Our crews install and repair passive optical networks (PON) to homes, and need to see on the spot which side of a line is weak.
We want a handheld PON optical power meter, 10,000 a year.

1. It shows upstream power at 1310 nm and downstream power at 1490 and 1550 nm together, with the customer's terminal in service. That terminal sends only while it receives. The meter may cost the line at most 1.5 dB.
2. Ranges: 1310 nm bursts from −25 to +5 dBm; 1490 nm from −30 to +5 dBm; 1550 nm from −30 to +18 dBm.
3. Leads have SC/UPC plugs (IEC 61754-4, 2.5 mm ferrule, body about 9 × 7.4 mm). Each port takes a 40 N pull on a lead and a 100 N push on a plug.
4. A class 2 red fault light works into any 2.5 mm ferrule.
5. On/off, mode, fault light, units, threshold and save are each one press. Stored readings can be stepped through. The meter must not switch itself on in a bag.
6. It runs 16 hours on a charge with the screen and fault light on, and charges from a 5 V micro-B lead at no more than 500 mA. The depot changes the battery with a screwdriver, without disturbing the optics.
7. Ready to carry, it fits our pouch, 195 × 110 × 45 mm inside, and weighs at most 350 g.
8. It survives 1 m falls onto concrete, whichever side lands.
9. Dust stays off the ports in the bag, and whatever keeps it off stays attached to the meter.
10. It stands on a bench tilted by at least 10 degrees.
11. Factory cost: at most 140 dollars.
12. The maker is a plastics and rubber moulder with an electronics line. The line places components on one face of a board only, and there is no two-material moulding machine.

---

**Reading a line that must stay alive**

The customer's terminal falls silent when it is cut off, so the meter sits in the line and samples the passing light. An even split costs 3 dB and fails the 1.5 dB limit. A 90:10 coupler costs 10 log(1/0.9) = 0.46 dB and leaves 1.04 dB for connectors, splices and the coupler's own excess loss. A 1% tap saves another 0.4 dB but gives the fast burst channel a tenth of the light.

One 2 × 2 coupler samples both directions, because each has its own spare leg. Two separate taps would double the split loss and add a part, against the cost aim. The upstream leg feeds a 1310 nm photodiode; the downstream leg feeds a 1490/1550 nm splitter and two more. All three have bandpass filters.

At −30 dBm and 1490 nm the diode gives about 1 µW × 0.1 × 0.9 A/W = 90 nA, before splitter loss. The 1550 nm diode has a 10 dB attenuator, so +18 dBm gives 63 mW × 0.1 × 0.1 × 0.9 = 0.57 mA, and −30 dBm only 9 nA.

**Storing fibre inside a pouch-sized case**

Six splices, the coupler and the splitter need a loop of fibre. Ordinary fibre at a 30 mm radius, with a 30 mm tube in line, makes a loop 90 mm long, or about 100 mm with lane and rim. Between battery bay and the ribs behind the port plate there are about 83 mm. The product would grow from 176 to about 193 mm, with nothing to spare in a 195 mm pouch.

I choose bend-insensitive G.657.A2 fibre, rated to 7.5 mm, and store it round a drum of 15 mm radius. The tray lies under the internal SC plugs instead of below them on the length, which saves 16 mm. Counted from the back, the lane lies at 2.6 to 10.4 mm, the plugs at 12.3 to 19.7, the board at 22.3 to 23.9 and the face at 31. The tray opens toward the back, so the fibre is laid in sight after the tray is screwed down.

**Ports that take a shove**

Two bought SC adapters sit 36.4 mm apart on a separate ABS plate, with the fault light between them. The plate lets ports and light be assembled on the bench, then dropped into notches in the open shell.

*Pull.* Wings on the plate bear behind the case's end wall. A 40 N pull at one port gives 40 × 14.8 × 51.2/66 = 459 N·mm. The plate's two rims alone, each 2 × 5.7 mm, offer 21.7 mm³, so the stress is 21 MPa. The skin under each adapter screw sees about 20 × 22/4/5.7 = 19 MPa; ABS yields near 40.

*Push.* Ribs in both shells stop the plate from behind. The flange bears on 2 mm of skin beside the adapter's cut-out. If the 8.5 mm strip toward the fault light took half the 100 N alone, over the 22 mm between the rims' middles, it would see 50 × (22/4 − 9.4/8)/5.7 = 38 MPa, close to yield for ABS. Two ribs 1.2 mm thick therefore cross the hollow back and spread the load.

**One face of parts, one face of keys**

Components go on one face of the board only. That face looks at the battery and the fibre. The other carries only etched key contacts and the pads for the 2.4 inch display, whose tail is soldered by hand.

The functions asked for, with up, down and enter, make nine keys in one silicone mat. Each travels 1 mm before its carbon pill touches the board. The power key stands 2.2 mm above the face inside a 1.5 mm guard. A flat object sinks it 0.7 mm, then rests on the guard with 0.3 mm still to go.

**Sixteen hours**

The load with the fault light on is 0.37 W, so 16 hours need 5.9 Wh. A 1.5 Ah lithium cell holds 5.6 Wh and falls short. A 2 Ah cell at 3.7 V holds 7.4 Wh and gives 20 hours. It measures 52 × 34 × 10 mm, weighs 35 g and lies in a walled bay under its own door, held by two tongues and one screw. Its lead unplugs there, so the optics stay closed.

**Soft boot, hard cover**

A rubber skin moulded onto the case needs the two-material machine that the maker lacks, or a second mould loaded by hand, and cannot be replaced. Thicker rigid walls would still land hard on concrete. So the ABS case sits in a separate TPU boot, which is stretched on and can be replaced. Its upper corners reach about 10 mm beyond the case, the lower ones hold air cushions, and its front rim stands 1.2 mm above the keys.

Loose caps alone get lost, so a hinged ABS cover closes the port bay. A hinge at the face would drop the cover over the screen; at the back it swings 150° out of the way and becomes the bench prop. Its 4 mm pins are squeezed in 3.6 mm eyes, and that friction alone has to hold it open.

**What each process asks**

At 10,000 a year, injection moulds suit the shells, plate, tray, door, cover, boot and dust caps. The shells have 2.2 mm walls and 3° of draft. Only the front shell, cover and boot need slides. The keypad is compression moulded over its pills. Window, key film and foam pieces are flat, so they are cut on steel-rule dies and need no moulds. The shield can is stamped from 0.3 mm steel and tinned.

Optics, display, USB socket, cell and fifteen thread-forming screws are bought as stock types.

**Order of assembly**

1. Solder socket, photodiodes, can and display to the board. Fit adapters, fault light and internal plugs to the port plate.
2. Bond window, key film and display gasket to the front shell. Lay in the keypad, slip the USB socket into its opening and fix the board with two screws.
3. Seat the port plate. Lead the five tails through the tray and fix it with four screws, which also hold the board.
4. Glue in coupler and splitter, splice beside the meter, coil the fibre and press in the sleeves.
5. Close the rear shell, fit cell and door, and push on the caps.
6. Snap the cover into the boot and press the meter in.

**Check against the brief**

- *Three readings in service, 1.5 dB:* the layout provides it; total loss is to be tested, with 0.46 dB fixed by the split. The worst losses of connectors, splices and coupler must first be summed against the other 1.04 dB.
- *Ranges:* to be tested, bursts above all.
- *SC/UPC ports:* met. *40 N pull:* met by calculation, 21 MPa against about 40 at yield. *100 N push:* to be tested; the plate's skin is the weak spot. Its stress with the ribs must be worked out before release, and the skin thickened if that stays near yield.
- *Fault light:* met, 1 mW class 2 with a 2.5 mm outlet.
- *Controls:* met, nine keys. *No switching on in a bag:* missed so far; the guard stops flat objects, but a narrow one can still reach the key. Before release, a magnet in the port cover and a sensor on the board must keep the key from starting the meter while the cover is shut.
- *16 hours:* met when new, 20 hours; a cell aged to 80% just reaches 16, but only if the load, still to be measured, stays within 0.37 W. A higher one needs a larger cell.
- *Charging:* to be tested. About 250 mA is planned, so a charge takes 8 hours or more.
- *Battery change:* met, one screw.
- *Pouch:* met, 176 × 97 × 37 mm in 195 × 110 × 45. *Mass:* met by estimate, 300 g of 350.
- *1 m falls:* to be tested. The hard cover stands about 2.8 mm past the boot's cheeks, so it lands first in an end-on fall. The cheeks must be lengthened past it.
- *Dust:* to be tested. The cover stays attached, but the three push-on caps inside it can be lost, which misses the need. Before release, each must be tied to the meter by a strap that fits under the closed cover.
- *Tilt:* 12° by geometry. Whether it holds is to be tested, because the bench pushes the cover toward closing and only friction resists. If it slips, the boot needs a detent for the open cover.
- *Cost:* not costed; parts, moulding and assembly must be added up against the 140 dollars. The single coupler, stock optics and die-cut flat pieces serve it.
- *Maker's limits:* met, with placed parts on one face and no two-material moulding.

One more trade-off: the ports are not interchangeable, and nothing moulded tells them apart, so they need a printed mark. The model still lacks this mark, the longer cheeks, the cap straps, and the magnet and sensor that lock the power key.

design.py (build123d, millimetres) builds the pieces and their assembly, and ends with product, the parts list, where each made piece names the folder of its shop programs. Its other words: bodies: what moves as one, the first standing still; joins: how the copies of a body hold; joints: a tree, each at 0 in the pose drawn; holds_by: the pair that keeps a setting, or hand, or load; lifted: off the floor for this move; stops: copies that meet at the end of a range; cables: drawn only; order: each copy with the way it comes from, and how far; show: about six seconds of the product at work; comes_out: pulls right out; limbs: a latch, tab or flap that bends as part of its piece; yearly: how many are made in a year; spec: the ratings, loads, sizes and flows of such a product; turn: leaves its place by turning. Part 1 of 2:

FILE: design.py
"""Meter and boot are each drawn lying on the back: x across, y toward the ports, z out of the face."""
from functools import cache
from math import cos, radians, sin, tan

from build123d import *


# Case, outline at the seam
HALF, TOP_X, TOP_Y, TAPER_Y = 38.5, 37.4, 68.2, 48
KINK_Y, FOOT_X, FOOT_Y, BOTTOM_Y = -52.7, 32.9, -72.9, -74.4
SEAM, FACE, DRAFT = 11, 31, 3
WALL, RIB, LIP, ROOT_R, PLAY = 2.2, 1.2, 1.5, 0.6, 0.15
EDGE_FLATS = [(14, 53), (64, 11)]  # middle and length of the flats along the back's edges

# Face
PANEL_X, PANEL_TOP, PANEL_SPLIT, PANEL_FOOT_X, PANEL_FOOT, PANEL_R = 31.3, 60, -5.2, 30.4, -59.4, 3
NOTCH = [(18.7, PANEL_FOOT), (15.2, -56.3)]
WINDOW_T, OVERLAY_T, PANEL_PLAY = 0.8, 0.5, 0.25
SCREEN_Y, SCREEN_W, SCREEN_H = 25.5, 38.5, 50.5
KEY_X, KEY_Y, KEY_PITCH, KEY_H, KEY_R, KEY_PLAY = 18.9, -16.7, 13.25, 9.5, 2, 0.3
KEY_W = {-1: 14.7, 0: 15.8, 1: 14.7}
KEYS = [(col * KEY_X, KEY_Y - row * KEY_PITCH, KEY_W[col]) for row in range(3) for col in (-1, 0, 1)]
KEY_TOP, GUARD_W, GUARD_H = FACE + 2.2, 1.4, 1.5
RECESS_Y, RECESS_L, RECESS_Z, RECESS_H, RECESS_X = 19.5, 36, 21, 13, -37.1
RECESS_WALL = 1.7
USB_Y, USB_W, USB_H, USB_L, USB_X = 7.5, 7.5, 2.5, 5, -36  # USB 2.0 micro-B, mouth 6.9 x 1.85
USB_LEGS, USB_PEGS = ([(x, s * y) for s in (-1, 1)] for x, y in ((2.15, 3.5), (4.85, 2.5)))  # from its mouth

# Board and what it carries
BOARD_X, BOARD_FOOT, BOARD_SHOULDER, TONGUE_X, BOARD_TIP = 34.7, -53, 51, 23.5, 62.5
BOARD_Z, BOARD_T = 22.3, 1.6
BOARD_TOP, USB_TAB = BOARD_Z + BOARD_T, USB_X + 0.7
BOARD_SIDE = [(BOARD_X, BOARD_FOOT), (BOARD_X, BOARD_SHOULDER), (TONGUE_X, BOARD_SHOULDER), (TONGUE_X, BOARD_TIP)]
BOARD_TAB = [(-BOARD_X, USB_Y + 8), (USB_TAB, USB_Y + 6), (USB_TAB, USB_Y - 6), (-BOARD_X, USB_Y - 8)]
BOARD_OUTLINE = [*BOARD_SIDE, *((-x, y) for x, y in BOARD_SIDE[:0:-1]), *BOARD_TAB, (-BOARD_X, BOARD_FOOT)]
MAT_W, MAT_H, MAT_T, MAT_SQUEEZE, VENT = 58, 41.5, 1.2, 0.1, (1.5, 0.4)
WEB, SKIRT, WEB_SLOPE = 0.6, 1.5, 30  # height, reach and slope of a web that folds at 1.8 N in 40 Shore A
KEY_TRAVEL, PILL_D, PILL_T = 1, 4, 0.5
LCD_W, LCD_H, LCD_T, LCD_Y, TAIL_W, TAIL_L, GASKET_T = 42.7, 60.3, 3.5, 28.2, 13, 8, 2
LCD_PEGS, LCD_PEG_D, LCD_HOLE = [(s * 19, LCD_Y + 24) for s in (-1, 1)], 1.2, 1.3
CAN_W, CAN_L, CAN_H, CAN_T, CAN_R, CAN_GAP, CAN_Y = 40, 25, 3.5, 0.3, 0.3, 6, -25
CAN_RELIEF, CAN_HOLE, CAN_NOTCH = 0.6, 2, (5.2, 1.5)
CAN_FLAT = (CAN_W / 2 - CAN_R - CAN_T, CAN_L / 2 - CAN_R - CAN_T)  # half the lid, to where the bends begin
DIODE_XS, DIODE_Y, DIODE_D, DIODE_L, DIODE_PITCH = (-9, 0, 9), -14.3, 6, 27, 1.8  # their pads lie under the can
CELL_PLUG, LASER_PLUG = (26, -36), (0, 46)
KEY_POSTS = [(-9.5, -40), (9.5, -40)]

# Screws
SCREW_D, SHORT, LONG = 2.2, 6.5, 9.5
PILOT, PIN_DRAFT, CLEAR, BOSS_D, POST_D, POST_BORE = 1.8, 0.6, 2.5, 4.6, 7.2, 4.7
PILOT_TOP, POST_TOP, POST_FLOOR, LEG_FLOOR = 29.3, 21, 2, 3
CASE_SCREWS = [(s * x, y) for x, y in ((29.5, 56), (25, -66)) for s in (-1, 1)]
TRAY_SCREWS = [(s * 31.7, y) for y in (47.5, -14.5) for s in (-1, 1)]
BOARD_SCREWS = [(s * 31.7, -49) for s in (-1, 1)]

# Ports: SC simplex adapters, IEC 61754-4
PORT_X, PORT_Z = 18.2, 16
SC_W, SC_H, SC_L, SC_FLANGE, SC_FLANGE_T, SC_HOLES, SC_HOLE = 12.8, 9.4, 27.4, 22, 3, 18, 2.2
SC_BORE_W, SC_BORE_H, SC_PLUG_W, SC_PLUG_L, SC_KEY, SC_SLOT_L, FERRULE = 9.1, 7.5, 9, 34, 2.2, 7, 2.5
SC_CUTOUT = (13.1, 9.6)  # SC simplex panel cut-out
SC_BARB, SC_BARB_Y, SC_LATCH_ROOM, SLEEVE_D = 0.4, 7.5, (11, 4), 4.6
SC_SCREW_D, SC_SCREW_L = 2, 8
CAP_NECK, CAP_T = 1.6, 0.9
CAP_REACH, CAP_GRIP = 7.5, 0.25
PLATE_X, PLATE_Y, PLATE_Z = 32, 68.9, (4.6, 28.7)
PLATE_T, PLATE_BACK, WING_X, PLATE_RIM, PLATE_RIBS, STOP_T = 2, 63.2, 33.8, 2, 13.6, 1.4
STOP_Y = PLATE_BACK - STOP_T / 2
CRUSH_R, CRUSH_L, CRUSH = 0.5, 3.6, 0.1  # ribs on the plate, and how far the shells flatten them
LASER_D, LASER_L, LASER_FLAT, NUT_AF, NUT_T, WASHER_D, WASHER_T = 6, 16, 2.7, 8, 2, 9.5, 0.5
NOSE_D, NOSE_L, NOSE_BORE, COLLAR_T = 4.5, 4.4, 4.4, 1  # enters an SC plug as an adapter's sleeve holder does, IEC 61754-4
ADAPTER_Y = PLATE_Y + SC_FLANGE_T / 2
ADAPTER_SCREWS = [s * PORT_X + t * SC_HOLES / 2 for s in (-1, 1) for t in (-1, 1)]

# Fibre tray, for bend-insensitive fibre (G.657.A2, good down to R7.5)
BEND_R, LANE, DRUM_X, DRUM_Y, TURN_Y = 15, 4, 14.5, 32.5, 0.7  # the track's corners lie about DRUM_Y and TURN_Y
TRAY_Z, DECK_Z, TRAY_T, TRAY_DRAFT = WALL + 0.4, 10.4, 1.3, 1  # the rear shell is its lid
TAB_L, TAB_W, TAB_T, PORT_SLOT = 2.8, 3, 1, (26.8, 15.5)
TABS = [(DRUM_Y, BEND_R + LANE - TAB_L / 2, (0, 45, 90)), (TURN_Y, BEND_R + LANE - TAB_L / 2, (0, -45)), (DRUM_Y, BEND_R + TAB_L / 2, (-90,))]  # corner, radius, angles
TUBE_Z, TUBE_L, COUPLER_Y, COUPLER_D, SPLITTER_Y, SPLITTER_D = 8.2, 30, 5.5, 3, 10.3, 3.8
SPLICE_YS, SPLICE_D, SPLICE_L, SPLICE_GRIP = [-16 + 3.5 * k for k in range(6)], 2.4, 25, 0.1
COMB_X, COMB_H = 8, 4

# Battery bay
BAY_W, BAY_L, BAY_Y, BAY_TOP, BAY_WALL = 60, 36, -41.2, 14.7, 1.5
CELL_L, CELL_W, CELL_T, CELL_X, CELL_STOP, PAD_T = 52, 34, 10, -3.2, 24.1, 4.5
DOOR_T, DOOR_LAP, DOOR_PLAY, DOOR_SCREW, DOOR_SEAT, DOOR_EAR = 1.6, 1.2, 0.2, (0, -65), 3.4, 30
HOOK_XS, HOOK_W, HOOK_L, HOOK_T, HOOK_Z = (-16, 16), 10, 2, 1.2, WALL + PLAY
CELL_STOPS, DOOR_RIB = [(BAY_Y - 12, 13), (BAY_Y + 15.6, 5.8)], (1, 2)  # middle and length; thickness and height
DOOR_EDGE = BAY_Y + BAY_L / 2 + DOOR_LAP

# Boot and port cover
BOOT_WALL, BOOT_SIDE, BOOT_H, BOOT_DRAFT = 2.6, 2.7, 37, 0.7
BOOT_GRIP, BEAD_W = 0.15, 1.5  # its room is smaller than the case, so that it is stretched on
ROOM_TOP, BEAD_Z = BOOT_WALL + FACE + 0.3, BOOT_WALL + FACE - BOOT_GRIP
HEAD_BUMPER = [(38, 40), (48.7, 55.3), (44.8, 91.4), (33.5, 93.6), (32.3, 87)]
FOOT_BUMPER = [(38, -33), (44, -46), (36.8, -77.8)]
BOOT_FOOT, HEAD_BEVEL, FOOT_BEVEL, SHOULDER_R = -80, (3.5, 3), (3.5, 4), 4
FRONT_OPENING = (31.3, -64.5, 60.5)
BACK_OPENING = [(17, -70), (20, -67), (32.3, -67), (32.3, 31), (HALF, 38.5), (HALF, 57), (33, 62.5)]  # its foot clears the battery door's ear
SIDE_OPENING = (19.5, 23.7, 41, 16.5)  # y, z, length, height
CHEEK_X, SHELF_Y, SLOT_X, SLOT_Z, SLOT_POCKET = 33.9, 73, 43.4, (13.1, 23.8), 2.5
CHEEK_POCKET = [(41.2, 49.5), (46, 56), (42.8, 85), (36, 85), (36, 81.5), (39.2, 81.5)]
CUSHION = [(14, -70), (14, -77.1), (34.8, -75.4), (41.3, -46.3), (36, -35)]
COVER_END, COVER_R, COVER_SIDE, COVER_Z, COVER_T = 96, 278, [(29.4, 70.4), (34, 97)], (3, 36.6), 2
COVER_SKIRT_Y, COVER_EDGE, COVER_PLAY, EAR_X, EAR_Y, EAR_Z = 75.5, 1.2, 0.1, 42, 90.8, (15.5, 23.5)
COVER_X, FLOOR_Y, COVER_DRAFT, EAR_CLEAR = CHEEK_X - 0.3, SHELF_Y - 0.8, 0.6, 18.9  # the floor laps the boot's shelf
PIVOT_Y, PIVOT_Z, PIN_D, PIN_L, PIN_GRIP, THROAT, COVER_SWING = 77, 3.6, 4, 3, 0.4, 2.8, 150
CATCH_Y, CATCH_Z, CATCH_R, CATCH_H = 89.5, 1.7, 2, 0.75  # beads in the cheeks that hold the cover shut

BOOT_AT = Location((91.5, 0, 0)) * Rot(Z=90)
STAND, YAW, TILT, ROLL = (78.5, -128.5, 0.99), -9.3, 21.6, 3.4
METER_AT = Location(STAND) * Rot(Z=YAW) * Rot(X=TILT) * Rot(Y=ROLL) * Pos(0, -FOOT_Y, 0)

LOW = (Align.CENTER, Align.CENTER, Align.MIN)


def up(z):
    return Plane.XY.offset(z)


def down(z):
    """Faces the back; x is mirrored."""
    return Plane((0, 0, z), x_dir=(-1, 0, 0), z_dir=(0, 0, -1))


def inward(y, z=0):
    """Faces away from the ports; the sketch's y is z."""
    return Plane((0, y, z), x_dir=(1, 0, 0), z_dir=(0, -1, 0))


def outward(y):
    """Faces the ports; x is mirrored."""
    return Plane((0, y, 0), x_dir=(-1, 0, 0), z_dir=(0, 1, 0))


def side(x):
    """Faces +x; the sketch's x and y are y and z."""
    return Plane.YZ.offset(x)


def both_sides(points):
    return [*points, *((-x, y) for x, y in reversed(points))]


def span(a, b):
    return (a + b) / 2, abs(b - a)


@cache
def case_outline(inset=0, corner=3):
    with BuildSketch() as outline:
        with BuildLine():
            Polyline(both_sides([(FOOT_X, FOOT_Y), (HALF, KINK_Y), (HALF, TAPER_Y), (TOP_X, TOP_Y)]))
            ThreePointArc((-FOOT_X, FOOT_Y), (0, BOTTOM_Y), (FOOT_X, FOOT_Y))
        make_face()
        if inset:
            offset(amount=-inset, kind=Kind.INTERSECTION)
        corners = outline.vertices().sort_by(Axis.Y)
        fillet(corners[:2] + corners[-2:], corner)
    return outline.sketch


@cache
def case_half(z, inset=0, edge=0):
    """The drafted body from the seam to z."""
    with BuildPart() as half:
        with BuildSketch(up(SEAM) if z > SEAM else down(SEAM)):
            add(case_outline(inset, 2.2 if inset else 3))
        extrude(amount=abs(z - SEAM), taper=DRAFT)
        if edge:
            fillet(half.edges().group_by(Axis.Z)[-1 if z > SEAM else 0], edge)
    return half.part


@cache
def panel_outline(inset=0):
    """Window and overlay together."""
    with BuildSketch() as panel:
        Polygon(both_sides([*NOTCH[::-1], (PANEL_FOOT_X, PANEL_FOOT), (PANEL_X, PANEL_SPLIT), (PANEL_X, PANEL_TOP)]), align=None)
        fillet([v for v in panel.vertices() if abs(v.X) > NOTCH[0][0] + 1 and abs(v.Y - PANEL_SPLIT) > 1], PANEL_R)
        fillet([v for v in panel.vertices() if abs(v.X) < NOTCH[0][0] + 1], 0.8)
        if inset:
            offset(amount=-inset)
    return panel.sketch


def key_outlines(grow=0, keys=KEYS):
    with BuildSketch() as outlines:
        for x, y, w in keys:
            with Locations((x, y)):
                RectangleRounded(w + 2 * grow, KEY_H + 2 * grow, KEY_R + grow)
    return outlines.sketch


def plate_outline(grow=0):
    """Widest at the seam, so that its notches in the shells have draft."""
    x, (z0, z1) = PLATE_X + grow, PLATE_Z
    with BuildSketch() as outline:
        Polygon(both_sides([(x, z0 - grow), (x + 0.25, SEAM), (x, z1 + grow)]), align=None)
        fillet([v for v in outline.vertices() if abs(v.Y - SEAM) > 1], 1)
    return outline.sketch


@cache
def plate_notch():
    with BuildPart() as notch:
        with BuildSketch(inward(PLATE_Y + 1)):
            add(plate_outline(PLAY))
        extrude(amount=PLATE_Y + 1 - PLATE_BACK)
    return notch.part


@cache
def make_front_shell():
    inside = FACE - WALL
    with BuildPart() as shell:
        add(case_half(FACE, edge=0.9))
        add(case_half(inside, WALL, 0.6), mode=Mode.SUBTRACT)
        add(case_half(SEAM + LIP + 0.2, WALL / 2 - 0.05), mode=Mode.SUBTRACT)
        add(plate_notch(), mode=Mode.SUBTRACT)
        # Recesses for overlay and window, and the opening for the screen
        with BuildSketch(up(FACE - OVERLAY_T)):
            add(panel_outline())
        extrude(amount=OVERLAY_T, mode=Mode.SUBTRACT)
        with BuildSketch(up(FACE - WINDOW_T)):
            add(panel_outline())
            split(bisect_by=inward(PANEL_SPLIT), keep=Keep.BOTTOM)
        extrude(amount=WINDOW_T, mode=Mode.SUBTRACT)
        with BuildSketch(up(inside)), Locations((0, SCREEN_Y)):
            RectangleRounded(SCREEN_W, SCREEN_H, 0.5)
        extrude(amount=WALL, mode=Mode.SUBTRACT)
        # Guard round the power key
        with BuildSketch(up(FACE - OVERLAY_T)):
            add(key_outlines(GUARD_W, KEYS[:1]))
        extrude(amount=OVERLAY_T + GUARD_H, taper=DRAFT)
        fillet(shell.edges().group_by(Axis.Z)[-1], 0.7)
        # Grid that presses the keypad on the board
        grid_z = BOARD_TOP + MAT_T - MAT_SQUEEZE
        with BuildSketch(down(inside)), Locations(KEYS[4][:2]):
            RectangleRounded(2 * KEY_X + KEY_W[1] + 2.4 + 2 * RIB, 3 * KEY_PITCH + RIB, KEY_R + 1.2 + RIB)
        extrude(amount=inside - grid_z, taper=1)
        with BuildSketch(up(grid_z)):
            add(key_outlines(1.25))
        extrude(amount=inside - grid_z, taper=1, mode=Mode.SUBTRACT)
        fillet(shell.edges(Select.LAST).group_by(Axis.Z)[-1], ROOT_R)
        with BuildSketch(up(inside)):
            add(key_outlines(0.05))
        extrude(amount=WALL + GUARD_H, taper=1, mode=Mode.SUBTRACT)
        # Screw bosses, and ribs behind the port plate's wings and edge
        for places, z in ((TRAY_SCREWS + BOARD_SCREWS, BOARD_TOP), (CASE_SCREWS, POST_TOP)):
            with BuildSketch(down(inside)), Locations(places):
                Circle(BOSS_D / 2)
            extrude(amount=inside - z, taper=1)
            with BuildSketch(up(z)), Locations(places):
                Circle(PILOT / 2)
            extrude(amount=PILOT_TOP - z, taper=PIN_DRAFT, mode=Mode.SUBTRACT)
        with BuildSketch(down(inside + 0.2)), Locations([(s * (PLATE_X + 1.2), STOP_Y) for s in (-1, 1)]):
            Rectangle(4.8, STOP_T)
        extrude(amount=inside - SEAM - 4, taper=0.6)
        with BuildSketch(down(inside + 0.2)), Locations((0, STOP_Y)):
            Rectangle(2 * PLATE_X, STOP_T)
        extrude(amount=inside + 0.2 - PLATE_Z[1] + PLATE_RIM, taper=0.6)
        # Pad that backs the recess
        with BuildSketch(down(inside)), Locations((-RECESS_X - RECESS_WALL / 2, RECESS_Y)):
            Rectangle(RECESS_WALL, RECESS_L + 3)
        extrude(amount=inside - RECESS_Z + RECESS_H / 2 + 1, taper=0.6)
        # Recess and opening for the USB socket
        with BuildSketch(side(-HALF - 1)), Locations((RECESS_Y, RECESS_Z)):
            RectangleRounded(RECESS_L + 1, RECESS_H + 1, 1.5)
        extrude(amount=RECESS_X + HALF + 1, taper=15, mode=Mode.SUBTRACT)
        with BuildSketch(side(RECESS_X)), Locations((USB_Y, BOARD_Z - USB_H / 2)):
            RectangleRounded(USB_W + 0.4, USB_H + 0.4, 0.7)
        extrude(amount=WALL, mode=Mode.SUBTRACT)
    return shell.part


@cache
def door_outline(inset=0):
    with BuildSketch() as outline:
        with Locations((0, BAY_Y)):
            RectangleRounded(BAY_W + 2 * (DOOR_LAP - inset), BAY_L + 2 * (DOOR_LAP - inset), 2.5 - inset)
        with Locations((0, DOOR_SCREW[1] + 3)):
            RectangleRounded(DOOR_EAR - 2 * inset, POST_D + 6.8 - 2 * inset, 2.5 - inset)
    return outline.sketch


def hook_slots():
    """They let the door's tongues through the bay's wall."""
    with BuildPart() as slots:
        with BuildSketch(down(BAY_TOP + BAY_WALL)), Locations([(x, DOOR_EDGE) for x in HOOK_XS]):
            Rectangle(HOOK_W + 1.2, 2 * HOOK_L + 2)
        extrude(amount=BAY_TOP + BAY_WALL - WALL, taper=1)
    return slots.part


@cache
def make_rear_shell():
    with BuildPart() as shell:
        add(case_half(0, edge=2))
        add(case_half(WALL, WALL, 1), mode=Mode.SUBTRACT)
        # Locating lip, and the groove that marks the seam
        with BuildSketch(up(SEAM)):
            add(case_outline(WALL / 2 + PLAY, 2.2))
            add(case_outline(WALL, 2.2), mode=Mode.SUBTRACT)
        extrude(amount=LIP)
        with BuildSketch(down(SEAM)):
            add(case_outline(-1))
            add(case_outline(0.35, 2.7), mode=Mode.SUBTRACT)
        extrude(amount=0.4, mode=Mode.SUBTRACT)
        add(plate_notch(), mode=Mode.SUBTRACT)
        for y, length in EDGE_FLATS:
            with Locations([(s * HALF, y) for s in (-1, 1)]):
                Box(9, length, 0.5, align=LOW, mode=Mode.SUBTRACT)
        # Posts for the case screws, and ribs behind the port plate's wings and edge
        with BuildSketch(up(WALL)), Locations(CASE_SCREWS):
            Circle(POST_D / 2 + 0.3)
        extrude(amount=POST_TOP - WALL, taper=1)
        with BuildSketch(), Locations(CASE_SCREWS):
            Circle(POST_BORE / 2 + 0.3)
        extrude(amount=POST_TOP - POST_FLOOR, taper=1, mode=Mode.SUBTRACT)
        with Locations(CASE_SCREWS):
            Cylinder(CLEAR / 2, POST_TOP, align=LOW, mode=Mode.SUBTRACT)
        with BuildSketch(up(WALL - 0.2)), Locations([(s * (PLATE_X + 1.6), STOP_Y) for s in (-1, 1)]):
            Rectangle(4.8, STOP_T)
        extrude(amount=SEAM - WALL - 0.4, taper=0.6)
        with BuildSketch(up(WALL - 0.2)), Locations((0, STOP_Y)):
            Rectangle(2 * PLATE_X, STOP_T)
        extrude(amount=PLATE_Z[0] + PLATE_RIM - WALL + 0.2, taper=0.6)
        # Battery bay with stops for the cell, its door's rebate and screw boss
        with BuildSketch(up(WALL)):
            add(door_outline(-RIB))
        extrude(amount=RIB)
        with BuildSketch(up(WALL)), Locations((0, BAY_Y)):
            RectangleRounded(BAY_W + 2 * BAY_WALL, BAY_L + 2 * BAY_WALL, 3)
        extrude(amount=BAY_TOP + BAY_WALL - WALL, taper=1)
        with Locations((*DOOR_SCREW, WALL)):
            Cone(POST_D / 2 + 1.5, POST_D / 2 + 1.4, DOOR_SEAT + BAY_WALL - WALL, align=LOW)
            Cone(BOSS_D / 2 + 0.15, BOSS_D / 2, 8.5, align=LOW)
        with BuildSketch(), Locations((0, BAY_Y)):
            RectangleRounded(BAY_W, BAY_L, 1.5)
        extrude(amount=BAY_TOP, taper=1, mode=Mode.SUBTRACT)
        fillet(shell.edges(Select.LAST).group_by(Axis.Z)[-1], ROOT_R)
        with BuildSketch(down(BAY_TOP)):
            for y, length in CELL_STOPS:
                with Locations((-CELL_STOP, y)):
                    Rectangle(WALL, length)
        extrude(amount=BAY_TOP - WALL - RIB, taper=1)
        with BuildSketch():
            add(door_outline())
        extrude(amount=DOOR_T, mode=Mode.SUBTRACT)
        with Locations(DOOR_SCREW):
            Cylinder(POST_D / 2 + 0.2, DOOR_SEAT, align=LOW, mode=Mode.SUBTRACT)
        with BuildSketch(up(DOOR_SEAT)), Locations(DOOR_SCREW):
            Circle(PILOT / 2)
        extrude(amount=SHORT - 0.4, taper=PIN_DRAFT, mode=Mode.SUBTRACT)
        add(hook_slots(), mode=Mode.SUBTRACT)
        with Locations([(x, DOOR_EDGE - HOOK_L / 2) for x in HOOK_XS]):
            Box(HOOK_W + 0.7, HOOK_L, WALL, align=LOW, mode=Mode.SUBTRACT)
        with BuildSketch(up(BAY_TOP)), Locations((CELL_PLUG[0] - 1, CELL_PLUG[1])):
            RectangleRounded(9, 14, 1)
        extrude(amount=BAY_WALL, mode=Mode.SUBTRACT)
        # Posts that back the board under the keys
        with BuildSketch(up(BAY_TOP + BAY_WALL)), Locations(KEY_POSTS):
            Circle(1.2)
        extrude(amount=BOARD_Z - BAY_TOP - BAY_WALL, taper=1)
    return shell.part

@cache
def make_battery_door():
    with BuildPart() as door:
        with BuildSketch():
            add(door_outline(DOOR_PLAY))
        extrude(amount=DOOR_T)
        with Locations(DOOR_SCREW):
            Cone(POST_D / 2, POST_D / 2 - 0.1, DOOR_SEAT, align=LOW)
            Cylinder(POST_BORE / 2, DOOR_SEAT - RIB, align=LOW, mode=Mode.SUBTRACT)
            Cylinder(CLEAR / 2, DOOR_SEAT, align=LOW, mode=Mode.SUBTRACT)
        root, low = DOOR_EDGE - DOOR_PLAY, HOOK_Z
        with BuildSketch(*[side(x - HOOK_W / 2) for x in HOOK_XS]):
            Polygon((root - 1.3, DOOR_T), (root, DOOR_T), (root, low), (root + HOOK_L, low), (root + HOOK_L, low + HOOK_T - 0.2), (root - 1.3, low + HOOK_T), align=None)
        extrude(amount=HOOK_W)
        # Ribs from the tongues take the push of the cell's pad
        with BuildSketch(up(DOOR_T)), Locations([(x, BAY_Y + 0.5) for x in HOOK_XS]):
            Rectangle(DOOR_RIB[0], BAY_L - 2)
        extrude(amount=DOOR_RIB[1])
    return door.part


@cache
def make_port_plate():
    def wing(z):
        return TOP_Y - WALL - 2 * PLAY - abs(z - SEAM) * tan(radians(DRAFT))

    low, high = PLATE_Z[0] + 1, PLATE_Z[1] - 1
    with BuildPart() as plate:
        with BuildSketch(outward(PLATE_BACK)):
            add(plate_outline())
        extrude(amount=PLATE_Y - PLATE_BACK, taper=0.6)
        # Wings behind the case's wall, hollow back with two ribs, and screw bosses
        with BuildSketch(side(0)):
            Polygon((PLATE_BACK, low), *((wing(z), z) for z in (low, SEAM, high)), (PLATE_BACK, high), align=None)
        extrude(amount=WING_X, both=True)
        with BuildSketch(outward(PLATE_BACK)):
            add(plate_outline(-PLATE_RIM))
            with Locations((0, PORT_Z)), GridLocations(0, PLATE_RIBS, 1, 2):
                Rectangle(2 * PLATE_X, RIB, mode=Mode.SUBTRACT)
        extrude(amount=PLATE_Y - PLATE_T - PLATE_BACK, taper=1, mode=Mode.SUBTRACT)
        fillet(plate.edges(Select.LAST).group_by(Axis.Y)[-1], ROOT_R)
        with BuildSketch(inward(PLATE_Y - PLATE_T, PORT_Z)), Locations([(x, 0) for x in ADAPTER_SCREWS]):
            Circle(BOSS_D / 2 - 0.1)
        extrude(amount=SC_SCREW_L - SC_FLANGE_T - PLATE_T + 1.9, taper=1)
        with BuildSketch(inward(PLATE_Y, PORT_Z)), Locations([(x, 0) for x in ADAPTER_SCREWS]):
            Circle(0.8 * SC_SCREW_D / 2)
        extrude(amount=SC_SCREW_L - SC_FLANGE_T + 0.7, taper=PIN_DRAFT, mode=Mode.SUBTRACT)
        with BuildSketch(inward(PLATE_Y, PORT_Z)):
            Circle(LASER_D / 2 + 0.1)
            Rectangle(LASER_D + 1, 2 * LASER_FLAT + 0.2, mode=Mode.INTERSECT)
            with Locations((-PORT_X, 0), (PORT_X, 0)):
                Rectangle(*SC_CUTOUT)
        extrude(amount=PLATE_T, mode=Mode.SUBTRACT)
        # Crush ribs: those on the wings wedge the plate against its stops, those on the rim hold it in its notches
        sunk = CRUSH_R - CRUSH - PLAY
        for edge, s in zip(PLATE_Z, (-1, 1)):
            z = span(edge, SEAM)[0]
            with Locations([(t * span(PLATE_X, WING_X)[0], wing(z) + PLAY - sunk, z) for t in (-1, 1)]):
                Cylinder(CRUSH_R, CRUSH_L, rotation=(s * DRAFT, 0, 0))
            with BuildSketch(outward(PLATE_BACK)), Locations(both_sides([(PLATE_X - 6, edge - s * sunk), (PLATE_X + 0.125 - sunk, z)])):
                Circle(CRUSH_R)
            extrude(amount=CRUSH_L)
    return plate.part


@cache
def make_window():
    with BuildPart() as window:
        with BuildSketch():
            add(panel_outline(PANEL_PLAY))
            split(bisect_by=inward(PANEL_SPLIT + PANEL_PLAY), keep=Keep.BOTTOM)
        extrude(amount=WINDOW_T)
    return window.part


@cache
def make_key_overlay():
    with BuildPart() as overlay:
        with BuildSketch():
            add(panel_outline(PANEL_PLAY))
            split(bisect_by=inward(PANEL_SPLIT), keep=Keep.TOP)
            add(key_outlines(0.1, KEYS[1:]), mode=Mode.SUBTRACT)
            add(key_outlines(GUARD_W + PANEL_PLAY, KEYS[:1]), mode=Mode.SUBTRACT)
        extrude(amount=OVERLAY_T)
    return overlay.part


@cache
def make_keypad():
    rise = SKIRT * tan(radians(WEB_SLOPE))
    with BuildPart() as pad:
        with BuildSketch(), Locations(KEYS[4][:2]):
            RectangleRounded(MAT_W, MAT_H, 4)
        extrude(amount=MAT_T)
        with BuildSketch(up(MAT_T)):
            add(key_outlines(-KEY_PLAY))
        extrude(amount=KEY_TOP - BOARD_TOP - MAT_T)
        fillet(pad.edges().group_by(Axis.Z)[-1], 0.8)
        # Folding webs, contact posts, and air channels that vent each row into the case at both ends
        with BuildSketch(up(MAT_T)):
            add(key_outlines(SKIRT - KEY_PLAY))
        extrude(amount=rise, taper=90 - WEB_SLOPE)
        with BuildSketch():
            add(key_outlines(SKIRT - KEY_PLAY))
        extrude(amount=MAT_T - WEB, mode=Mode.SUBTRACT)
        with BuildSketch(up(MAT_T - WEB)):
            add(key_outlines(SKIRT - KEY_PLAY))
        extrude(amount=rise, taper=90 - WEB_SLOPE, mode=Mode.SUBTRACT)
        with Locations([(x, y, KEY_TRAVEL + PILL_T - 0.2) for x, y, _ in KEYS]):
            Cylinder(PILL_D / 2 + 0.7, 1, align=LOW)
        with Locations([(x, y, KEY_TRAVEL) for x, y, _ in KEYS]):
            Cylinder(PILL_D / 2, PILL_T, align=LOW, mode=Mode.SUBTRACT)
        with Locations([(0, y) for _, y, _ in KEYS[::3]]):
            Box(MAT_W, *VENT, align=LOW, mode=Mode.SUBTRACT)
    return pad.part


@cache
def make_carbon_pill():
    with BuildPart() as pill:
        Cylinder(PILL_D / 2, PILL_T, align=LOW)
    return pill.part


@cache
def make_display_gasket():
    with BuildPart() as gasket:
        with BuildSketch():
            RectangleRounded(SCREEN_W + 7.5, SCREEN_H + 7.5, 1.5)
            RectangleRounded(SCREEN_W + 0.5, SCREEN_H + 0.5, 0.8, mode=Mode.SUBTRACT)
        extrude(amount=GASKET_T)
    return gasket.part


@cache
def make_cell_pad():
    with BuildPart() as pad:
        with BuildSketch():
            RectangleRounded(26, 18, 2)
        extrude(amount=PAD_T)
    return pad.part


@cache
def make_main_board():
    """Drawn with its parts' side up; that side faces the meter's back."""
    with BuildPart() as board:
        with BuildSketch(down(BOARD_T)) as outline:
            Polygon(BOARD_OUTLINE, align=None)
            fillet(outline.vertices(), 1.5)
            with Locations(TRAY_SCREWS + BOARD_SCREWS):
                Circle(CLEAR / 2, mode=Mode.SUBTRACT)
            with Locations(LCD_PEGS):
                Circle(LCD_HOLE / 2, mode=Mode.SUBTRACT)
            with Locations((USB_X, USB_Y)):
                with Locations(USB_LEGS):
                    SlotOverall(1.3, 0.6, mode=Mode.SUBTRACT)
                with Locations(USB_PEGS):
                    Circle(0.85 / 2, mode=Mode.SUBTRACT)
        extrude(amount=BOARD_T)
    return board.part


@cache
def make_shield_can():
    with BuildPart() as can:
        with BuildSketch():
            Rectangle(2 * CAN_FLAT[0], 2 * CAN_FLAT[1])
        extrude(amount=CAN_T)
        for plane, width, length in ((Plane.YZ, CAN_L, CAN_FLAT[0]), (Plane.XZ, CAN_W, CAN_FLAT[1])):
            with BuildSketch(plane):
                with Locations((0, CAN_H)):
                    RectangleRounded(width, 2 * CAN_H, CAN_R + CAN_T)
                    RectangleRounded(width - 2 * CAN_T, 2 * (CAN_H - CAN_T), CAN_R, mode=Mode.SUBTRACT)
                Rectangle(width, 2 * CAN_H, mode=Mode.INTERSECT)
            extrude(amount=length - CAN_RELIEF, both=True)
        with Locations([(s * (CAN_FLAT[0] + 1), 0) for s in (-1, 1)]):
            Box(2, CAN_GAP, CAN_H, align=LOW, mode=Mode.SUBTRACT)
        with Locations([(x, CAN_L / 2, CAN_H - CAN_NOTCH[1]) for x in DIODE_XS]):
            Box(CAN_NOTCH[0], 2, CAN_H, align=LOW, mode=Mode.SUBTRACT)
        Cylinder(CAN_HOLE / 2, CAN_T, align=LOW, mode=Mode.SUBTRACT)
    return can.part


def track(radius, south=TURN_Y):
    """The outline that lies this far outside the centres of the fibre track's corners."""
    with BuildSketch() as outline:
        with Locations([(s * DRUM_X, y) for s in (-1, 1) for y in {south, DRUM_Y}]):
            Circle(radius)
        with Locations((0, span(south, DRUM_Y)[0])):
            Rectangle(2 * DRUM_X, DRUM_Y - south + 2 * radius)
            if south < DRUM_Y:
                Rectangle(2 * (DRUM_X + radius), DRUM_Y - south)
    return outline.sketch


def tab_places():
    return [Pos(s * DRUM_X, y) * Rot(Z=90 + s * (angle - 90)) * Pos(r, 0) for s in (-1, 1) for y, r, angles in TABS for angle in angles]


def tab_windows():
    with BuildPart() as windows:
        with BuildSketch(down(DECK_Z + TRAY_T)), Locations(tab_places()):
            Rectangle(TAB_L + 0.4, TAB_W + 0.8)
        extrude(amount=DECK_Z + TRAY_T - TRAY_Z - TAB_T, taper=TRAY_DRAFT)
    return windows.part


@cache
def make_fibre_tray():
    """Open toward the back, so that the fibres are laid in sight once it is screwed down."""
    depth, rim = DECK_Z - TRAY_Z, BEND_R + LANE
    with BuildPart() as tray:
        (x, north), (_, south) = TRAY_SCREWS[1::2]
        with BuildSketch(up(DECK_Z)), Locations((0, span(south, north)[0])):
            RectangleRounded(2 * x + POST_D, north - south + POST_D, POST_D / 2)
        extrude(amount=TRAY_T)
        # The spare turns lie between the rim and the drum, which limits their bends
        for radius, south in ((rim + TRAY_T, TURN_Y), (BEND_R, DRUM_Y)):
            with BuildSketch(down(DECK_Z + TRAY_T)):
                add(track(radius, south))
            extrude(amount=depth + TRAY_T, taper=TRAY_DRAFT)
            with BuildSketch(up(TRAY_Z)):
                add(track(radius - TRAY_T + 0.1, south))
            extrude(amount=depth + TRAY_T * (south == DRUM_Y), taper=TRAY_DRAFT, mode=Mode.SUBTRACT)
        with BuildSketch(up(TRAY_Z)), Locations((0, DRUM_Y + BEND_R)):
            Rectangle(2 * DRUM_X, LANE)
        extrude(amount=depth, taper=TRAY_DRAFT, mode=Mode.SUBTRACT)
        with BuildSketch(up(DECK_Z)):
            with Locations(PORT_SLOT):
                SlotOverall(11, 5, rotation=-55)
            mirror(about=Plane.YZ)
        extrude(amount=TRAY_T, mode=Mode.SUBTRACT)
        # Tabs keep the turns in their lane
        with BuildSketch(up(TRAY_Z)), Locations(tab_places()):
            Rectangle(TAB_L + 0.3, TAB_W)
        extrude(amount=TAB_T)
        add(tab_windows(), mode=Mode.SUBTRACT)
        # Two combs grip the six splice sleeves, and bed coupler and splitter
        y, length = span(TURN_Y - rim - 0.5, DRUM_Y - rim)
        with BuildSketch(down(DECK_Z)), Locations((-COMB_X, y), (COMB_X, y)):
            Rectangle(RIB, length)
        extrude(amount=COMB_H, taper=TRAY_DRAFT)
        with BuildSketch(side(0)):
            for y, d in ((COUPLER_Y, COUPLER_D + 0.2), (SPLITTER_Y, SPLITTER_D + 0.2), *((y, SPLICE_D - SPLICE_GRIP) for y in SPLICE_YS)):
                with Locations((y, TUBE_Z - COMB_H / 2)):
                    SlotCenterToCenter(COMB_H, d, rotation=90)
        extrude(amount=COMB_X + RIB, both=True, mode=Mode.SUBTRACT)
        # Hollow legs stand on the board
        with BuildSketch(up(DECK_Z)), Locations(TRAY_SCREWS):
            Circle(POST_D / 2 - 0.1)
        extrude(amount=BOARD_Z - DECK_Z, taper=TRAY_DRAFT)
        with BuildSketch(up(DECK_Z)), Locations(TRAY_SCREWS):
            Circle(POST_BORE / 2)
        extrude(amount=BOARD_Z - DECK_Z - LEG_FLOOR, taper=TRAY_DRAFT, mode=Mode.SUBTRACT)
        with Locations([(x, y, DECK_Z) for x, y in TRAY_SCREWS]):
            Cylinder(CLEAR / 2, BOARD_Z, align=LOW, mode=Mode.SUBTRACT)
    return tray.part


@cache
def make_dust_cap():
    """The adapter's mouth is at z = 0."""
    with BuildPart() as cap:
        with BuildSketch(up(CAP_NECK)):
            RectangleRounded(SC_W, SC_H, 0.4)
        extrude(amount=CAP_T)
        with BuildSketch():
            RectangleRounded(SC_W - 1, SC_H - 0.6, 0.4)
        extrude(amount=CAP_NECK)
        with BuildSketch(down(0)):
            RectangleRounded(SC_PLUG_W - 0.8, SC_BORE_H - 0.1, 0.5)
        extrude(amount=CAP_REACH, taper=0.5)
        # Ribs that grip the adapter's bore
        with Locations((0, 0, -CAP_REACH + 1)), GridLocations(5, SC_BORE_H - 1, 2, 2):
            Cone(0.55, 0.5 + CAP_GRIP, CAP_REACH - 1, align=LOW)
        with BuildSketch(up(-CAP_REACH)):
            RectangleRounded(SC_PLUG_W - 2.8, SC_BORE_H - 2, 0.5)
        extrude(amount=CAP_REACH + CAP_NECK - 0.4, taper=0.5, mode=Mode.SUBTRACT)
        fillet(cap.edges(Select.LAST).group_by(Axis.Z)[-1], 0.35)
    return cap.part


@cache
def boot_room(inset=0):
    """The room for the case, and the bay for the ports between the cheeks."""
    with BuildPart() as room:
        with BuildSketch(up(BOOT_WALL)):
            add(case_outline(inset + BOOT_GRIP, 3))
        extrude(amount=ROOM_TOP - BOOT_WALL, taper=BOOT_DRAFT)
        with BuildSketch(up(BOOT_WALL)):  # air cushions in the lower bumpers
            Polygon(CUSHION, align=None)
            if inset:
                offset(amount=-inset, kind=Kind.INTERSECTION)
            mirror(about=Plane.YZ)
        extrude(amount=ROOM_TOP - BOOT_WALL - 2, taper=BOOT_DRAFT)
        with BuildSketch(up(BOOT_WALL)), Locations((0, COVER_END - 15)):
            Rectangle(2 * (CHEEK_X - inset), 34)
        extrude(amount=ROOM_TOP - BOOT_WALL, taper=BOOT_DRAFT)
    return room.part


@cache
def cover_outline(grow=0):
    with BuildSketch() as outline:
        Polygon(both_sides(COVER_SIDE), align=None)
        fillet(outline.vertices().group_by(Axis.Y)[0], 4)
        if grow:
            offset(amount=grow, kind=Kind.INTERSECTION)
    return outline.sketch


def hinge_eyes():
    """Keyholes, open toward the back: the cover's pins snap in through the throats and are tight in the eyes."""
    with BuildPart() as eyes:
        with BuildSketch(side(0)), Locations((PIVOT_Y, 0)):
            Polygon(both_sides([(PIN_D / 2, 0), (THROAT / 2, 1.2), (THROAT / 2, PIVOT_Z)]), align=None)
            with Locations((0, PIVOT_Z)):
                Circle((PIN_D - PIN_GRIP) / 2)
        extrude(amount=CHEEK_X + PIN_L + 0.2, both=True)
    return eyes.part


@cache
def make_boot():
    with BuildPart() as boot:
        with BuildSketch():
            add(case_outline(-BOOT_SIDE, 5))
        extrude(amount=BOOT_H, taper=BOOT_DRAFT)
        fillet(boot.edges().group_by(Axis.Z)[-1], 3)
        split(bisect_by=inward(FOOT_BUMPER[1][1]), keep=Keep.BOTTOM)
        with BuildPart() as head:
            with BuildSketch() as cheeks:
                Polygon(both_sides(HEAD_BUMPER), align=None)
                fillet(cheeks.vertices().group_by(Axis.Y)[-1], 2.2)
            extrude(amount=BOOT_H, taper=BOOT_DRAFT)
            flanks = head.edges().group_by(Axis.Z)[-1].sort_by(Axis.X)
            chamfer([flanks[0], flanks[-1]], *HEAD_BEVEL, reference=head.faces().sort_by(Axis.Z)[-1])
            shoulders = head.edges().sort_by(Axis.X)
            fillet([shoulders[0], shoulders[-1]], SHOULDER_R)
        with BuildPart() as foot:
            with BuildSketch():
                with BuildLine():
                    Polyline(both_sides(FOOT_BUMPER[::-1]))
                    ThreePointArc(both_sides(FOOT_BUMPER[::-1])[-1], (0, BOOT_FOOT), FOOT_BUMPER[-1])
                make_face()
            extrude(amount=BOOT_H, taper=BOOT_DRAFT)
            chamfer(foot.edges().group_by(Axis.Z)[-1].sort_by(Axis.Y)[:3], *FOOT_BEVEL, reference=foot.faces().sort_by(Axis.Z)[-1])
        add(boot_room(), mode=Mode.SUBTRACT)
        # Front opening with a bevelled rim, and a bead under it that presses on the meter's face
        x, y0, y1 = FRONT_OPENING
        with BuildSketch(up(BEAD_Z)), Locations((0, span(y0, y1)[0])):
            RectangleRounded(2 * (x + BEAD_W), y1 - y0 + 2 * BEAD_W, 3 + BEAD_W)
        extrude(amount=ROOM_TOP - BEAD_Z)
        with BuildSketch(up(BEAD_Z)), Locations((0, span(y0, y1)[0])):
            RectangleRounded(2 * x, y1 - y0, 3)
        extrude(amount=BOOT_H - BEAD_Z, mode=Mode.SUBTRACT)
        with BuildSketch(down(BOOT_H)), Locations((0, span(y0, y1)[0])):
            RectangleRounded(2 * x + 2.4, y1 - y0 + 2.4, 4.2)
        extrude(amount=2.2, taper=30, mode=Mode.SUBTRACT)
        with BuildSketch():
            Polygon(both_sides(BACK_OPENING), align=None)
            add(case_outline(BOOT_GRIP, 3), mode=Mode.INTERSECT)
        extrude(amount=BOOT_WALL, mode=Mode.SUBTRACT)
        # The shelf ends in a bevel, on which the open cover's floor stops
        swing, land = radians(COVER_SWING), BOOT_WALL - 0.6
        stop = [(PIVOT_Y - (PIVOT_Z - COVER_Z[0] - (PIVOT_Z - z) * cos(swing)) / sin(swing), z) for z in (0, land)]
        with BuildSketch(side(0)):
            Polygon(*stop, (SHELF_Y, BOOT_WALL), (COVER_END, BOOT_WALL), (COVER_END, 0), align=None)
        extrude(amount=CHEEK_X, both=True, mode=Mode.SUBTRACT)
        with BuildSketch(up(ROOM_TOP - 1)):
            add(cover_outline(COVER_PLAY))
        extrude(amount=BOOT_H - ROOM_TOP + 1, mode=Mode.SUBTRACT)
        with BuildSketch(side(-HALF - 5)), Locations(SIDE_OPENING[:2]):
            RectangleRounded(*SIDE_OPENING[2:], 3.5)
        extrude(amount=6, taper=2, mode=Mode.SUBTRACT)
        # Slots for the cover's ears
        with BuildSketch(inward(EAR_Y + 4, span(*SLOT_Z)[0])):
            Rectangle(2 * SLOT_X, span(*SLOT_Z)[1])
        extrude(amount=4, taper=1, mode=Mode.SUBTRACT)
        with BuildSketch(inward(EAR_Y, span(*SLOT_Z)[0])), Locations([(s * (SLOT_X - 3.1), 0) for s in (-1, 1)]):
            Rectangle(6, span(*SLOT_Z)[1] - 0.2)
        extrude(amount=SLOT_POCKET, taper=1, mode=Mode.SUBTRACT)
        # Eyes for its pins, beads under its floor's edges, and pockets that soften the cheeks
        add(hinge_eyes(), mode=Mode.SUBTRACT)
        with BuildPart():
            with Locations((CHEEK_X + CATCH_R - CATCH_H, CATCH_Y, CATCH_Z)):
                Sphere(CATCH_R, rotation=(0, 90, 0))
            split(bisect_by=up(0))
            mirror(about=Plane.YZ)
        with BuildSketch() as pockets:
            Polygon(CHEEK_POCKET, align=None)
            fillet(pockets.vertices(), 1)
            mirror(about=Plane.YZ)
        extrude(amount=ROOM_TOP - 1.5, taper=BOOT_DRAFT, mode=Mode.SUBTRACT)
    return boot.part

@cache
def cover_room():
    """The hollow between floor and roof, open toward the case; the side walls slope from the hinge up to the end wall."""
    (z0, z1), mouth, reach = COVER_Z, COVER_SIDE[0][1] - 1, 30
    floor, roof, rise = z0 + COVER_T - 0.2, z1 - COVER_T, tan(radians(COVER_DRAFT))
    with BuildPart() as room:
        with BuildSketch(outward(mouth)), Locations((0, span(floor, roof)[0])):
            Rectangle(2 * (COVER_X - COVER_T), roof - floor)
        extrude(amount=reach, taper=COVER_DRAFT)
        with Locations((0, COVER_END - COVER_R, z0)):
            Cone(COVER_R - COVER_T, COVER_R - COVER_T - z1 * rise, z1, align=LOW, rotation=(0, 0, -90), mode=Mode.INTERSECT)
        fillet(room.faces().sort_by(Axis.Y)[-1].edges(), ROOT_R)
        with BuildSketch(side(0)):
            Polygon((mouth, z0), (FLOOR_Y, z0), (FLOOR_Y, floor + 0.2), (EAR_Y, roof - 4), (EAR_Y, roof - (EAR_Y - mouth) * rise), (mouth, roof), align=None)
        extrude(amount=COVER_X, both=True)
    return room.part


@cache
def make_port_cover():
    (z0, z1), tail = COVER_Z, COVER_SIDE[0][1]
    with BuildPart() as cover:
        with BuildSketch(up(z0)) as outline:
            with Locations((0, tail - 0.3)):
                Rectangle(2 * COVER_X, COVER_END, align=(Align.CENTER, Align.MIN))
            with Locations((0, COVER_END - COVER_R)):
                Circle(COVER_R, mode=Mode.INTERSECT)
            fillet(outline.vertices().group_by(Axis.Y)[-1], 2.2)
        extrude(amount=z1 - z0, taper=COVER_DRAFT)
        add(cover_room(), mode=Mode.SUBTRACT)
        # The roof narrows and falls away toward the case; the end is bevelled at the roof and rounded at the floor
        with BuildSketch(up(ROOM_TOP - 0.4)):
            Rectangle(2 * CHEEK_X, 2 * COVER_END)
            add(cover_outline(-0.2), mode=Mode.SUBTRACT)
        extrude(amount=BOOT_H - ROOM_TOP, mode=Mode.SUBTRACT)
        with BuildSketch(side(-CHEEK_X)):
            Polygon((tail, z1), (tail, z1 - 1), (COVER_SKIRT_Y, z1 - 0.6), (COVER_SKIRT_Y, z1), align=None)
        extrude(amount=2 * CHEEK_X, mode=Mode.SUBTRACT)
        with BuildSketch(side(0)):
            with Locations((COVER_END, z0)):
                Rectangle(2 * COVER_EDGE, 2 * COVER_EDGE)
            with Locations((COVER_END - COVER_EDGE, z0 + COVER_EDGE)):
                Circle(COVER_EDGE, mode=Mode.SUBTRACT)
            Polygon((COVER_END - 2.2, z1), (COVER_END, z1 - 0.8), (COVER_END, z1), align=None)
        revolve(axis=Axis((0, COVER_END - COVER_R, 0), (0, 0, 1)), mode=Mode.SUBTRACT)
        # Ears, relieved behind to swing clear of their slots
        with BuildPart():
            with BuildSketch(up(EAR_Z[0])) as ears:
                with Locations([(s * span(CHEEK_X - 2, EAR_X)[0], EAR_Y + 3) for s in (-1, 1)]):
                    Rectangle(EAR_X - CHEEK_X + 2, 6)
                with Locations((0, COVER_END - COVER_R)):
                    Circle(COVER_R - 0.15, mode=Mode.INTERSECT)
                fillet([v for v in ears.vertices() if abs(v.X) > CHEEK_X], 0.6)
            extrude(amount=span(*EAR_Z)[1], taper=COVER_DRAFT)
            with Locations((0, PIVOT_Y, PIVOT_Z)):
                Cylinder(EAR_CLEAR, 2 * SLOT_X, rotation=(0, 90, 0), mode=Mode.SUBTRACT)
        # Hinge pins
        with BuildPart() as pins:
            with BuildSketch(side(COVER_X - COVER_T)), Locations((PIVOT_Y, PIVOT_Z)):
                Circle(PIN_D / 2)
            extrude(amount=CHEEK_X + PIN_L - COVER_X + COVER_T)
            chamfer(pins.edges().sort_by(Axis.X)[-1], 0.4)
            mirror(about=Plane.YZ)
    return cover.part


@cache
def make_sc_adapter():
    """The ferrules meet at z = 0; the key slots look along +y."""
    with BuildPart() as adapter:
        Box(SC_W, SC_H, SC_L)
        fillet(adapter.edges().filter_by(Axis.Z), 0.3)
        with BuildSketch():
            RectangleRounded(SC_FLANGE, SC_H, 1.5)
            with Locations((-SC_HOLES / 2, 0), (SC_HOLES / 2, 0)):
                Circle(SC_HOLE / 2, mode=Mode.SUBTRACT)
        extrude(amount=SC_FLANGE_T / 2, both=True)
        with BuildPart(mode=Mode.PRIVATE) as socket:
            with Locations((0, 0, 1)):
                Box(SC_BORE_W, SC_BORE_H, SC_L, align=LOW)
                Box(*SC_LATCH_ROOM, SC_L, align=LOW)
                Cylinder(SLEEVE_D / 2, 5, align=LOW, mode=Mode.SUBTRACT)
            with BuildSketch(Plane.XZ), Locations((0, SC_L / 2)):
                SlotOverall(2 * SC_SLOT_L, SC_KEY, rotation=90)
            extrude(amount=-SC_H)
            with BuildSketch(Plane.XZ):  # latch hooks
                x = SC_PLUG_W / 2
                Polygon((x, 1), (x + 0.6, 1), (x + 0.6, SC_BARB_Y + 1.6), (x, SC_BARB_Y + 1.6), (x - SC_BARB, SC_BARB_Y + 0.4), (x - SC_BARB, SC_BARB_Y), (x, SC_BARB_Y), align=None)
                mirror(about=Plane.YZ)
            extrude(amount=1.5, both=True, mode=Mode.SUBTRACT)
            with Locations([(s * SC_W / 2, 0, SC_FLANGE_T / 2) for s in (-1, 1)]):  # seats for a panel clip
                Box(0.7, SC_H - 3, SC_L / 2 - 4.2, align=LOW)
        add([socket.part, mirror(socket.part, Plane.XY, mode=Mode.PRIVATE)], mode=Mode.SUBTRACT)
        Cylinder(FERRULE / 2 + 0.01, SC_L, mode=Mode.SUBTRACT)
    return adapter.part


@cache
def make_sc_plug():
    with BuildPart() as plug:
        with BuildSketch(down(-1.5)):
            RectangleRounded(SC_PLUG_W - 0.1, SC_BORE_H - 0.1, 0.6)
        extrude(amount=22)
        with Locations((0, SC_BORE_H / 2, -SC_L / 2 + 3.5)):
            Box(SC_KEY - 0.4, 1.6, 4)
        with Locations([(s * SC_PLUG_W / 2, 0, -SC_BARB_Y - 1.05) for s in (-1, 1)]):
            Box(2 * SC_BARB + 0.2, 3.4, 2.2, mode=Mode.SUBTRACT)
        Cylinder(SLEEVE_D / 2 + 0.1, 14, mode=Mode.SUBTRACT)
        with Locations((0, 0, -SC_PLUG_L)):
            Cone(1.3, 2.8, SC_PLUG_L - 23.5, align=LOW)
            Cylinder(FERRULE / 2, SC_PLUG_L, align=LOW)
    return plug.part


@cache
def make_display():
    with BuildPart() as display:
        Box(LCD_W, LCD_H, LCD_T, align=LOW)
        with Locations((0, LCD_H / 2)):  # the fold of the flex tail, which is soldered with the module swung open and then lies under it
            Box(TAIL_W, 2, 1.5, align=LOW)
        with Locations([(x, y - LCD_Y) for x, y in LCD_PEGS]):  # locating pegs
            Cylinder(LCD_PEG_D / 2, 2.4)
    return display.part


@cache
def make_usb_socket():
    """It hangs under z = 0; the mouth is at x = 0."""
    with BuildPart() as socket:
        with BuildSketch(Plane.YZ), Locations((0, -USB_H / 2)):
            RectangleRounded(USB_W, USB_H, 0.6)
        extrude(amount=USB_L)
        with BuildSketch(Plane.YZ), Locations((0, -USB_H / 2)):
            RectangleRounded(6.9, 1.85, 0.4)  # without its two keying chamfers
            with Locations((0, -0.25)):
                Rectangle(5, 0.6, mode=Mode.SUBTRACT)
        extrude(amount=3.6, mode=Mode.SUBTRACT)
        with BuildSketch(up(-0.3)):  # legs through the board
            with Locations(USB_LEGS):
                Rectangle(0.8, 0.3)
            with Locations(USB_PEGS):
                Rectangle(0.3, 0.5)
        extrude(amount=1.2)
    return socket.part


@cache
def make_photodiode():
    """It lies under z = 0 along +y; the feet of its leads (case, cathode, anode) lie at y = 0."""
    base, lead = 3.6, 0.23
    with BuildPart() as diode:
        with BuildSketch(up(-DIODE_D / 2)):
            Polygon((0, base), (DIODE_D / 2, base), (DIODE_D / 2, 15), (2, 15), (0.8, DIODE_L), (0, DIODE_L), align=None)
        revolve(axis=Axis((0, 0, -DIODE_D / 2), (0, 1, 0)))
        for x in (-DIODE_PITCH, 0, DIODE_PITCH):
            with BuildLine(side(x)):
                FilletPolyline((base, -DIODE_D / 2), (base - 1, -DIODE_D / 2), (base - 1, -lead), (-0.7, -lead), radius=0.6)
            with BuildSketch(inward(base, -DIODE_D / 2)), Locations((x, 0)):
                Circle(lead)
            sweep()
    return diode.part


@cache
def make_optic_tube(d, length=TUBE_L):
    with BuildPart() as tube:
        Cylinder(d / 2, length, rotation=(0, 90, 0))
        chamfer(tube.edges().filter_by(GeomType.CIRCLE), 0.4)
    return tube.part


@cache
def make_locator_laser():
    """Its collar bears on z = 0, two flats keep it from turning, and the nose takes any 2.5 mm ferrule."""
    with BuildPart() as laser:
        with BuildSketch(down(0)):
            Circle(LASER_D / 2)
            Rectangle(LASER_D + 1, 2 * LASER_FLAT, mode=Mode.INTERSECT)
        extrude(amount=LASER_L)
        Cylinder(4.5, COLLAR_T, align=LOW)
        Cylinder(NOSE_D / 2, NOSE_L, align=LOW)
        with Locations((0, 0, NOSE_L - NOSE_BORE)):
            Cylinder(FERRULE / 2 + 0.01, NOSE_BORE, align=LOW, mode=Mode.SUBTRACT)
    return laser.part


@cache
def make_locator_cap():
    """The nose's tip is at z = 0."""
    bore, wall, reach = NOSE_D - 0.3, 0.7, NOSE_L - COLLAR_T - 0.2
    with BuildPart() as cap:
        with Locations((0, 0, -reach)):
            Cylinder(bore / 2 + wall, reach + wall, align=LOW)
            Cylinder(bore / 2, reach, align=LOW, mode=Mode.SUBTRACT)
        fillet(cap.edges().sort_by(Axis.Z)[-1], wall)
    return cap.part


@cache
def make_panel_nut():
    with BuildPart() as nut:
        with BuildSketch():
            RegularPolygon(NUT_AF / 2, 6, major_radius=False)
            Circle(LASER_D / 2, mode=Mode.SUBTRACT)
        extrude(amount=NUT_T)
    return nut.part


@cache
def make_lock_washer():
    with BuildPart() as washer:
        Cylinder(WASHER_D / 2, WASHER_T, align=LOW)
        Hole(LASER_D / 2 + 0.1)  # without its teeth
    return washer.part


@cache
def make_cell():
    with BuildPart() as cell:
        Box(CELL_L, CELL_W, CELL_T, align=LOW)
        fillet(cell.edges().filter_by(Axis.X), 3)
    return cell.part


@cache
def make_screw(length, d=SCREW_D):
    head, height = 0.95 * d, 0.83 * d
    with BuildPart() as screw:
        with BuildSketch(Plane.XZ):
            Polygon((0, -length), (0.2, -length), (d / 2, 0.8 * d - length), (d / 2, 0), (head, 0), (head, 1), (head - 0.7, height), (0, height), align=None)
        revolve(axis=Axis.Z)
        with Locations((0, 0, height)):
            Box(d, 0.5, 2, mode=Mode.SUBTRACT)
            Box(0.5, d, 2, mode=Mode.SUBTRACT)
    return screw.part


if __name__ == "__main__":
    def meter(x=0, y=0, z=0, turn=(0, 0, 0)):
        return METER_AT * Location((x, y, z), turn)

    OUT, BACK = (-90, 0, 180), (180, 0, 0)
    PORTS = (-PORT_X, PORT_X)
